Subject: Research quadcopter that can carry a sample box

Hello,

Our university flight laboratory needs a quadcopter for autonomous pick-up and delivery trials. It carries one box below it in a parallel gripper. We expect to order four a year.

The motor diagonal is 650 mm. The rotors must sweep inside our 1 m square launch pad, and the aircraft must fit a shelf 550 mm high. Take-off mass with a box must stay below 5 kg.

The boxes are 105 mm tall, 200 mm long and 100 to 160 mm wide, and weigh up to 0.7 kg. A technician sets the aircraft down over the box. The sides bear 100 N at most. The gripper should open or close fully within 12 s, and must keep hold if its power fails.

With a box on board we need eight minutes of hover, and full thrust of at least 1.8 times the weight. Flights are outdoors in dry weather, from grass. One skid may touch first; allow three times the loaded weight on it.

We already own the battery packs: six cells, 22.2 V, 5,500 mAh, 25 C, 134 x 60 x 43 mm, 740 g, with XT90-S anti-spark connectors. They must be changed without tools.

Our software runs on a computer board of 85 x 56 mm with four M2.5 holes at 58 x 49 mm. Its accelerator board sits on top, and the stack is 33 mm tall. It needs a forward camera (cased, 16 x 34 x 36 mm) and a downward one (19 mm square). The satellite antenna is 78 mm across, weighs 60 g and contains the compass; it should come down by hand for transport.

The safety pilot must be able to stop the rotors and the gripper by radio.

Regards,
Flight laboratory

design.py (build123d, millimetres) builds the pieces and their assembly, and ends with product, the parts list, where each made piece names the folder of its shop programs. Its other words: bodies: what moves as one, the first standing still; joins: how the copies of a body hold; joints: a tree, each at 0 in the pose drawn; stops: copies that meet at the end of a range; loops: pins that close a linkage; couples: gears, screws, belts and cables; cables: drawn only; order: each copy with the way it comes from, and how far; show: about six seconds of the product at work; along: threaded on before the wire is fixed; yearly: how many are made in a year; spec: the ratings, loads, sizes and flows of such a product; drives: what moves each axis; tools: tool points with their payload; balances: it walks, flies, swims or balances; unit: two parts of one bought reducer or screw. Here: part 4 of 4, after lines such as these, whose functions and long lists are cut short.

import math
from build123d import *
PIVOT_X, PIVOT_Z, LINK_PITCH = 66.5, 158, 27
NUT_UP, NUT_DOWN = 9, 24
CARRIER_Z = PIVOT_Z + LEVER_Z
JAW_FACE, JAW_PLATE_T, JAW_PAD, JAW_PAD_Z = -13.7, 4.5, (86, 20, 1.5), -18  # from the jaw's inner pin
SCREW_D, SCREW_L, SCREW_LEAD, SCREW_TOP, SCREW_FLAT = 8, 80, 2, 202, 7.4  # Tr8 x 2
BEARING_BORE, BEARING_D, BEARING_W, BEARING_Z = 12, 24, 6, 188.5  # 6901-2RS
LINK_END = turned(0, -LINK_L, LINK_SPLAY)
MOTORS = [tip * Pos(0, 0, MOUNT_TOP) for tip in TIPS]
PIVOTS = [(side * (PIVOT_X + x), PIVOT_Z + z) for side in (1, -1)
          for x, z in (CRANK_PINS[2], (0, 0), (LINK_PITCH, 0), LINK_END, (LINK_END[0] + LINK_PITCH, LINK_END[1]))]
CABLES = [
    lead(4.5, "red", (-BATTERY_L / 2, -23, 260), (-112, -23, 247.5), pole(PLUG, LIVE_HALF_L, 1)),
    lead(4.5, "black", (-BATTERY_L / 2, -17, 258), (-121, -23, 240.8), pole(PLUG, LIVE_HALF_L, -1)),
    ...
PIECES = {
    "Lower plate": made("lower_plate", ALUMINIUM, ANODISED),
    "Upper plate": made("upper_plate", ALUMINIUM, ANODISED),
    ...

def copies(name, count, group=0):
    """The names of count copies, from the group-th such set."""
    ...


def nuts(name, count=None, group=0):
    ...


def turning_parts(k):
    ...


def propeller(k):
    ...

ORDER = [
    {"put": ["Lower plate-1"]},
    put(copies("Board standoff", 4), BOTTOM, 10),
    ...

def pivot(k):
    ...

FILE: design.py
def finger_joints(k, end):
    side = 1 - 2 * k
    _, crank_pin, link_pin, jaw_pin, _ = ([x, 0, z] for x, z in PIVOTS[5 * k:5 * k + 5])
    return [{"name": f"{end} crank", "type": "hinge", "on": "airframe", "moves": f"{end} crank", "at": crank_pin, "axis": [0, -side, 0]},
            {"name": f"{end} link", "type": "hinge", "on": "airframe", "moves": f"{end} link", "at": link_pin, "axis": [0, -side, 0]},
            {"name": f"{end} jaw", "type": "hinge", "on": f"{end} crank", "moves": f"{end} jaw", "at": jaw_pin, "axis": [0, -side, 0]}]


def spin(turns, **more):
    return {**{f"rotor {k + 1}": (1 if k % 2 else -1) * 360 * turns for k in range(4)}, **more}


ENDS = ("rear", "front")
product = {
    "name": "Research quadcopter with a parallel gripper",
    "yearly": 4,
    "pieces": PIECES,
    "bodies": {
        "airframe": ["Lower plate-1"],
        **{f"rotor {k + 1}": [*turning_parts(k), propeller(k), *copies("Propeller screw", 2, k)] for k in range(4)},
        "lead screw": ["Gearbox shaft-1", "Coupling-1", *copies("Set screw", 2), "Bearing inner ring-1", "Circlip-1", "Lead screw-1"],
        "carrier": ["Nut carrier-1", "Flange nut-1", *copies("Carrier bolt", 4), *nuts("Carrier")],
        "rear crank": ["Bell crank-1", "Crank magnet-1", *pivot(0)],
        "front crank": ["Bell crank-2", *pivot(5)],
        **{f"{end} link": [f"Outer link-{k + 1}"] for k, end in enumerate(ENDS)},
        **{f"{end} jaw": [f"Jaw-{k + 1}", f"Jaw pad-{k + 1}", *pivot(5 * k + 3), *pivot(5 * k + 4)] for k, end in enumerate(ENDS)},
    },
    "joins": [
        # The knurled inserts are melted in with a hot tip, not pressed cold
        *[[f"Insert-{k + 1}", host, "press"] for k, host in enumerate(["Camera pod-1"] * 2 + ["Sensor bracket-1"] * 2 + ["Finger bracket-1"] * 2)],
        *[[nut, "Upper plate-1", "press"] for nut in copies("Clinch nut", 4)],
        *[[post, "Lower plate-1", "press"] for post in copies("Board standoff", 4)],
        *[[f"Arm tube-{n}", f"Arm socket-{n}", "glue"] for n in range(1, 5)],  # epoxy takes up the play that the cross bolt leaves
        *[[f"{tape}-{n}", f"Arm tube-{n}", "glue"] for tape in ("Arm wrap", "Reflective tape") for n in range(1, 5)],
        *[[f"Leg wrap-{n}", f"Leg tube-{n}", "glue"] for n in (1, 2)],
        *[[f"{piece}-{k + 1}", f"Skid tube-{k // 2 + 1}", "press"] for piece in ("Foam sleeve", "Skid cap") for k in range(4)],  # stretched on by hand
        *[[f"Gripper stay-{n}", f"{other}-{n}", "glue"] for other in ("Leg tube", "Stay pin") for n in (1, 2)],
        *[[f"Skid tee-{n}", f"Skid tube-{n}", "glue"] for n in (1, 2)],
        *[[f"Skid tee-{n}", f"Leg tube-{n}", "clamp"] for n in (1, 2)],
        ["Crank magnet-1", "Bell crank-1", "glue"], ["Position sensor-1", "Sensor bracket-1", "glue"], ["Antenna socket-1", "Top deck-1", "glue"],
        *[[socket, "Distribution board-1", "solder"] for socket in copies("Supply socket", 4) + copies("Small socket", 6)],
        *[[tie, "Leg tube-2", "tie"] for tie in copies("Leg cable tie", 2)], ["Post cable tie-1", "Deck post-1", "tie"],
        *[[layer, other, "glue"] for layer, *pair in (
            *[(f"Tape pad-{n}", "Lower plate-1", f"Speed controller-{n}") for n in range(1, 5)],
            ("Tape pad-5", "Middle deck-1", "Computer regulator-1"), ("Tape pad-6", "Middle deck-1", "Gripper regulator-1"),
            ("Tape pad-7", "Nose plate-1", "Power module-1"), ("Tape pad-8", "Upper plate-1", "Receiver-1"),
            ("Autopilot pad-1", "Hatch-1", "Autopilot-1"), ("Radio pad-1", "Upper plate-1", "Telemetry radio-1"),
            ("Battery pad-1", "Battery tray-1"), ("Jaw pad-1", "Jaw-1"), ("Jaw pad-2", "Jaw-2")) for other in pair],
        *[[f"Battery strap-{n}", other, "tie"] for n in (1, 2) for other in ("Battery-1", "Battery tray-1")],  # closed by hook and loop
        ["Computer ports-1", "Computer board-1", "solder"], ["Stacking header-1", "Accelerator board-1", "solder"],
        ["Computer heat sink-1", "Computer board-1", "glue"], ["Accelerator cooler-1", "Accelerator board-1", "glue"],
        *[[plug, "Computer ports-1", "press"] for plug in copies("USB plug", 2)],  # held by the socket's springs, and pulled by hand
        ["Bearing outer ring-1", "Gripper frame-1", "press"],  # and shut in between the frame's shoulder and the motor seat
    ],
    "joints": [
        *[{"name": f"rotor {k + 1}", "type": "hinge", "on": "airframe", "moves": f"rotor {k + 1}", "at": list(motor.position), "axis": [0, 0, 1]} for k, motor in enumerate(MOTORS)],
        {"name": "grip", "type": "slide", "on": "airframe", "moves": "carrier", "at": [0, 0, CARRIER_Z], "axis": [0, 0, 1], "range": [-NUT_DOWN, NUT_UP]},
        {"name": "lead screw", "type": "hinge", "on": "airframe", "moves": "lead screw", "at": [0, 0, BEARING_Z + BEARING_W / 2], "axis": [0, 0, 1]},
        *[joint for k, end in enumerate(ENDS) for joint in finger_joints(k, end)],
    ],
    "loops": [
        *[{"between": ["carrier", f"{end} crank"], "type": "slot", "at": [PIVOTS[5 * k][0], 0, CARRIER_Z], "axis": [0, 1, 0], "along": [1, 0, 0]} for k, end in enumerate(ENDS)],
        *[{"between": [f"{end} link", f"{end} jaw"], "at": [PIVOTS[5 * k + 4][0], 0, PIVOTS[5 * k + 4][1]], "axis": [0, 1, 0]} for k, end in enumerate(ENDS)],
    ],
    # The screw drives the nut; the drive is stated at the nut and the screw follows it
    "couples": [{"follows": "lead screw", "drive": "grip", "ratio": -360 / SCREW_LEAD, "between": ["Lead screw-1", "Flange nut-1"], "unit": True}],
    "stops": [{"joint": "grip", "at": NUT_UP, "between": ["Nut carrier-1", "Gripper frame-1"]}, {"joint": "grip", "at": -NUT_DOWN, "between": ["Outer link-1", "Jaw-1"]}],
    "drives": [
        *[{"joint": f"rotor {n}", "by": [f"Motor stator-{n}", f"Motor bell-{n}"], "rated": 0.35, "peak": 0.55, "speed": 42000} for n in range(1, 5)],
        # 0.18 N m on the greased Tr8 x 2, with friction 0.2 on its flanks, gives 169 N; the driver's limit of 0.25 A keeps it to 141 N, or 41 to 55 N at each pad.
        # Frame, carrier and links spring 1.6 mm a side under that, so the full grip is reached on objects 92 to 178 wide; at friction 0.4 it holds the payload nearly fivefold.
        {"joint": "grip", "by": ["Worm gearbox-1", "Gearbox shaft-1"], "rated": 140, "peak": 141, "speed": 3.3},
    ],
    "tools": [{"on": "Jaw pad-1", "at": [PIVOT_X + LINK_END[0] + JAW_FACE - JAW_PAD[2], 0, PIVOT_Z + LINK_END[1] + JAW_PAD_Z], "payload_kg": 0.7}],
    "balances": True,
    "cables": CABLES,
    "order": ORDER,
    "show": [
        {"move": spin(3, grip=-8), "seconds": 2.4, "steady": True},
        {"move": spin(10, grip=NUT_UP), "seconds": 5.2, "steady": True},
    ],
    "spec": {
        "grams": 3550,
        "volts": 22.2,
        "loads": [{"on": "Motor mount-1", "newtons": 22, "way": [0, 0, 1]}, {"on": "Jaw-1", "newtons": 44, "way": [1, 0, 0]}],
    },
}
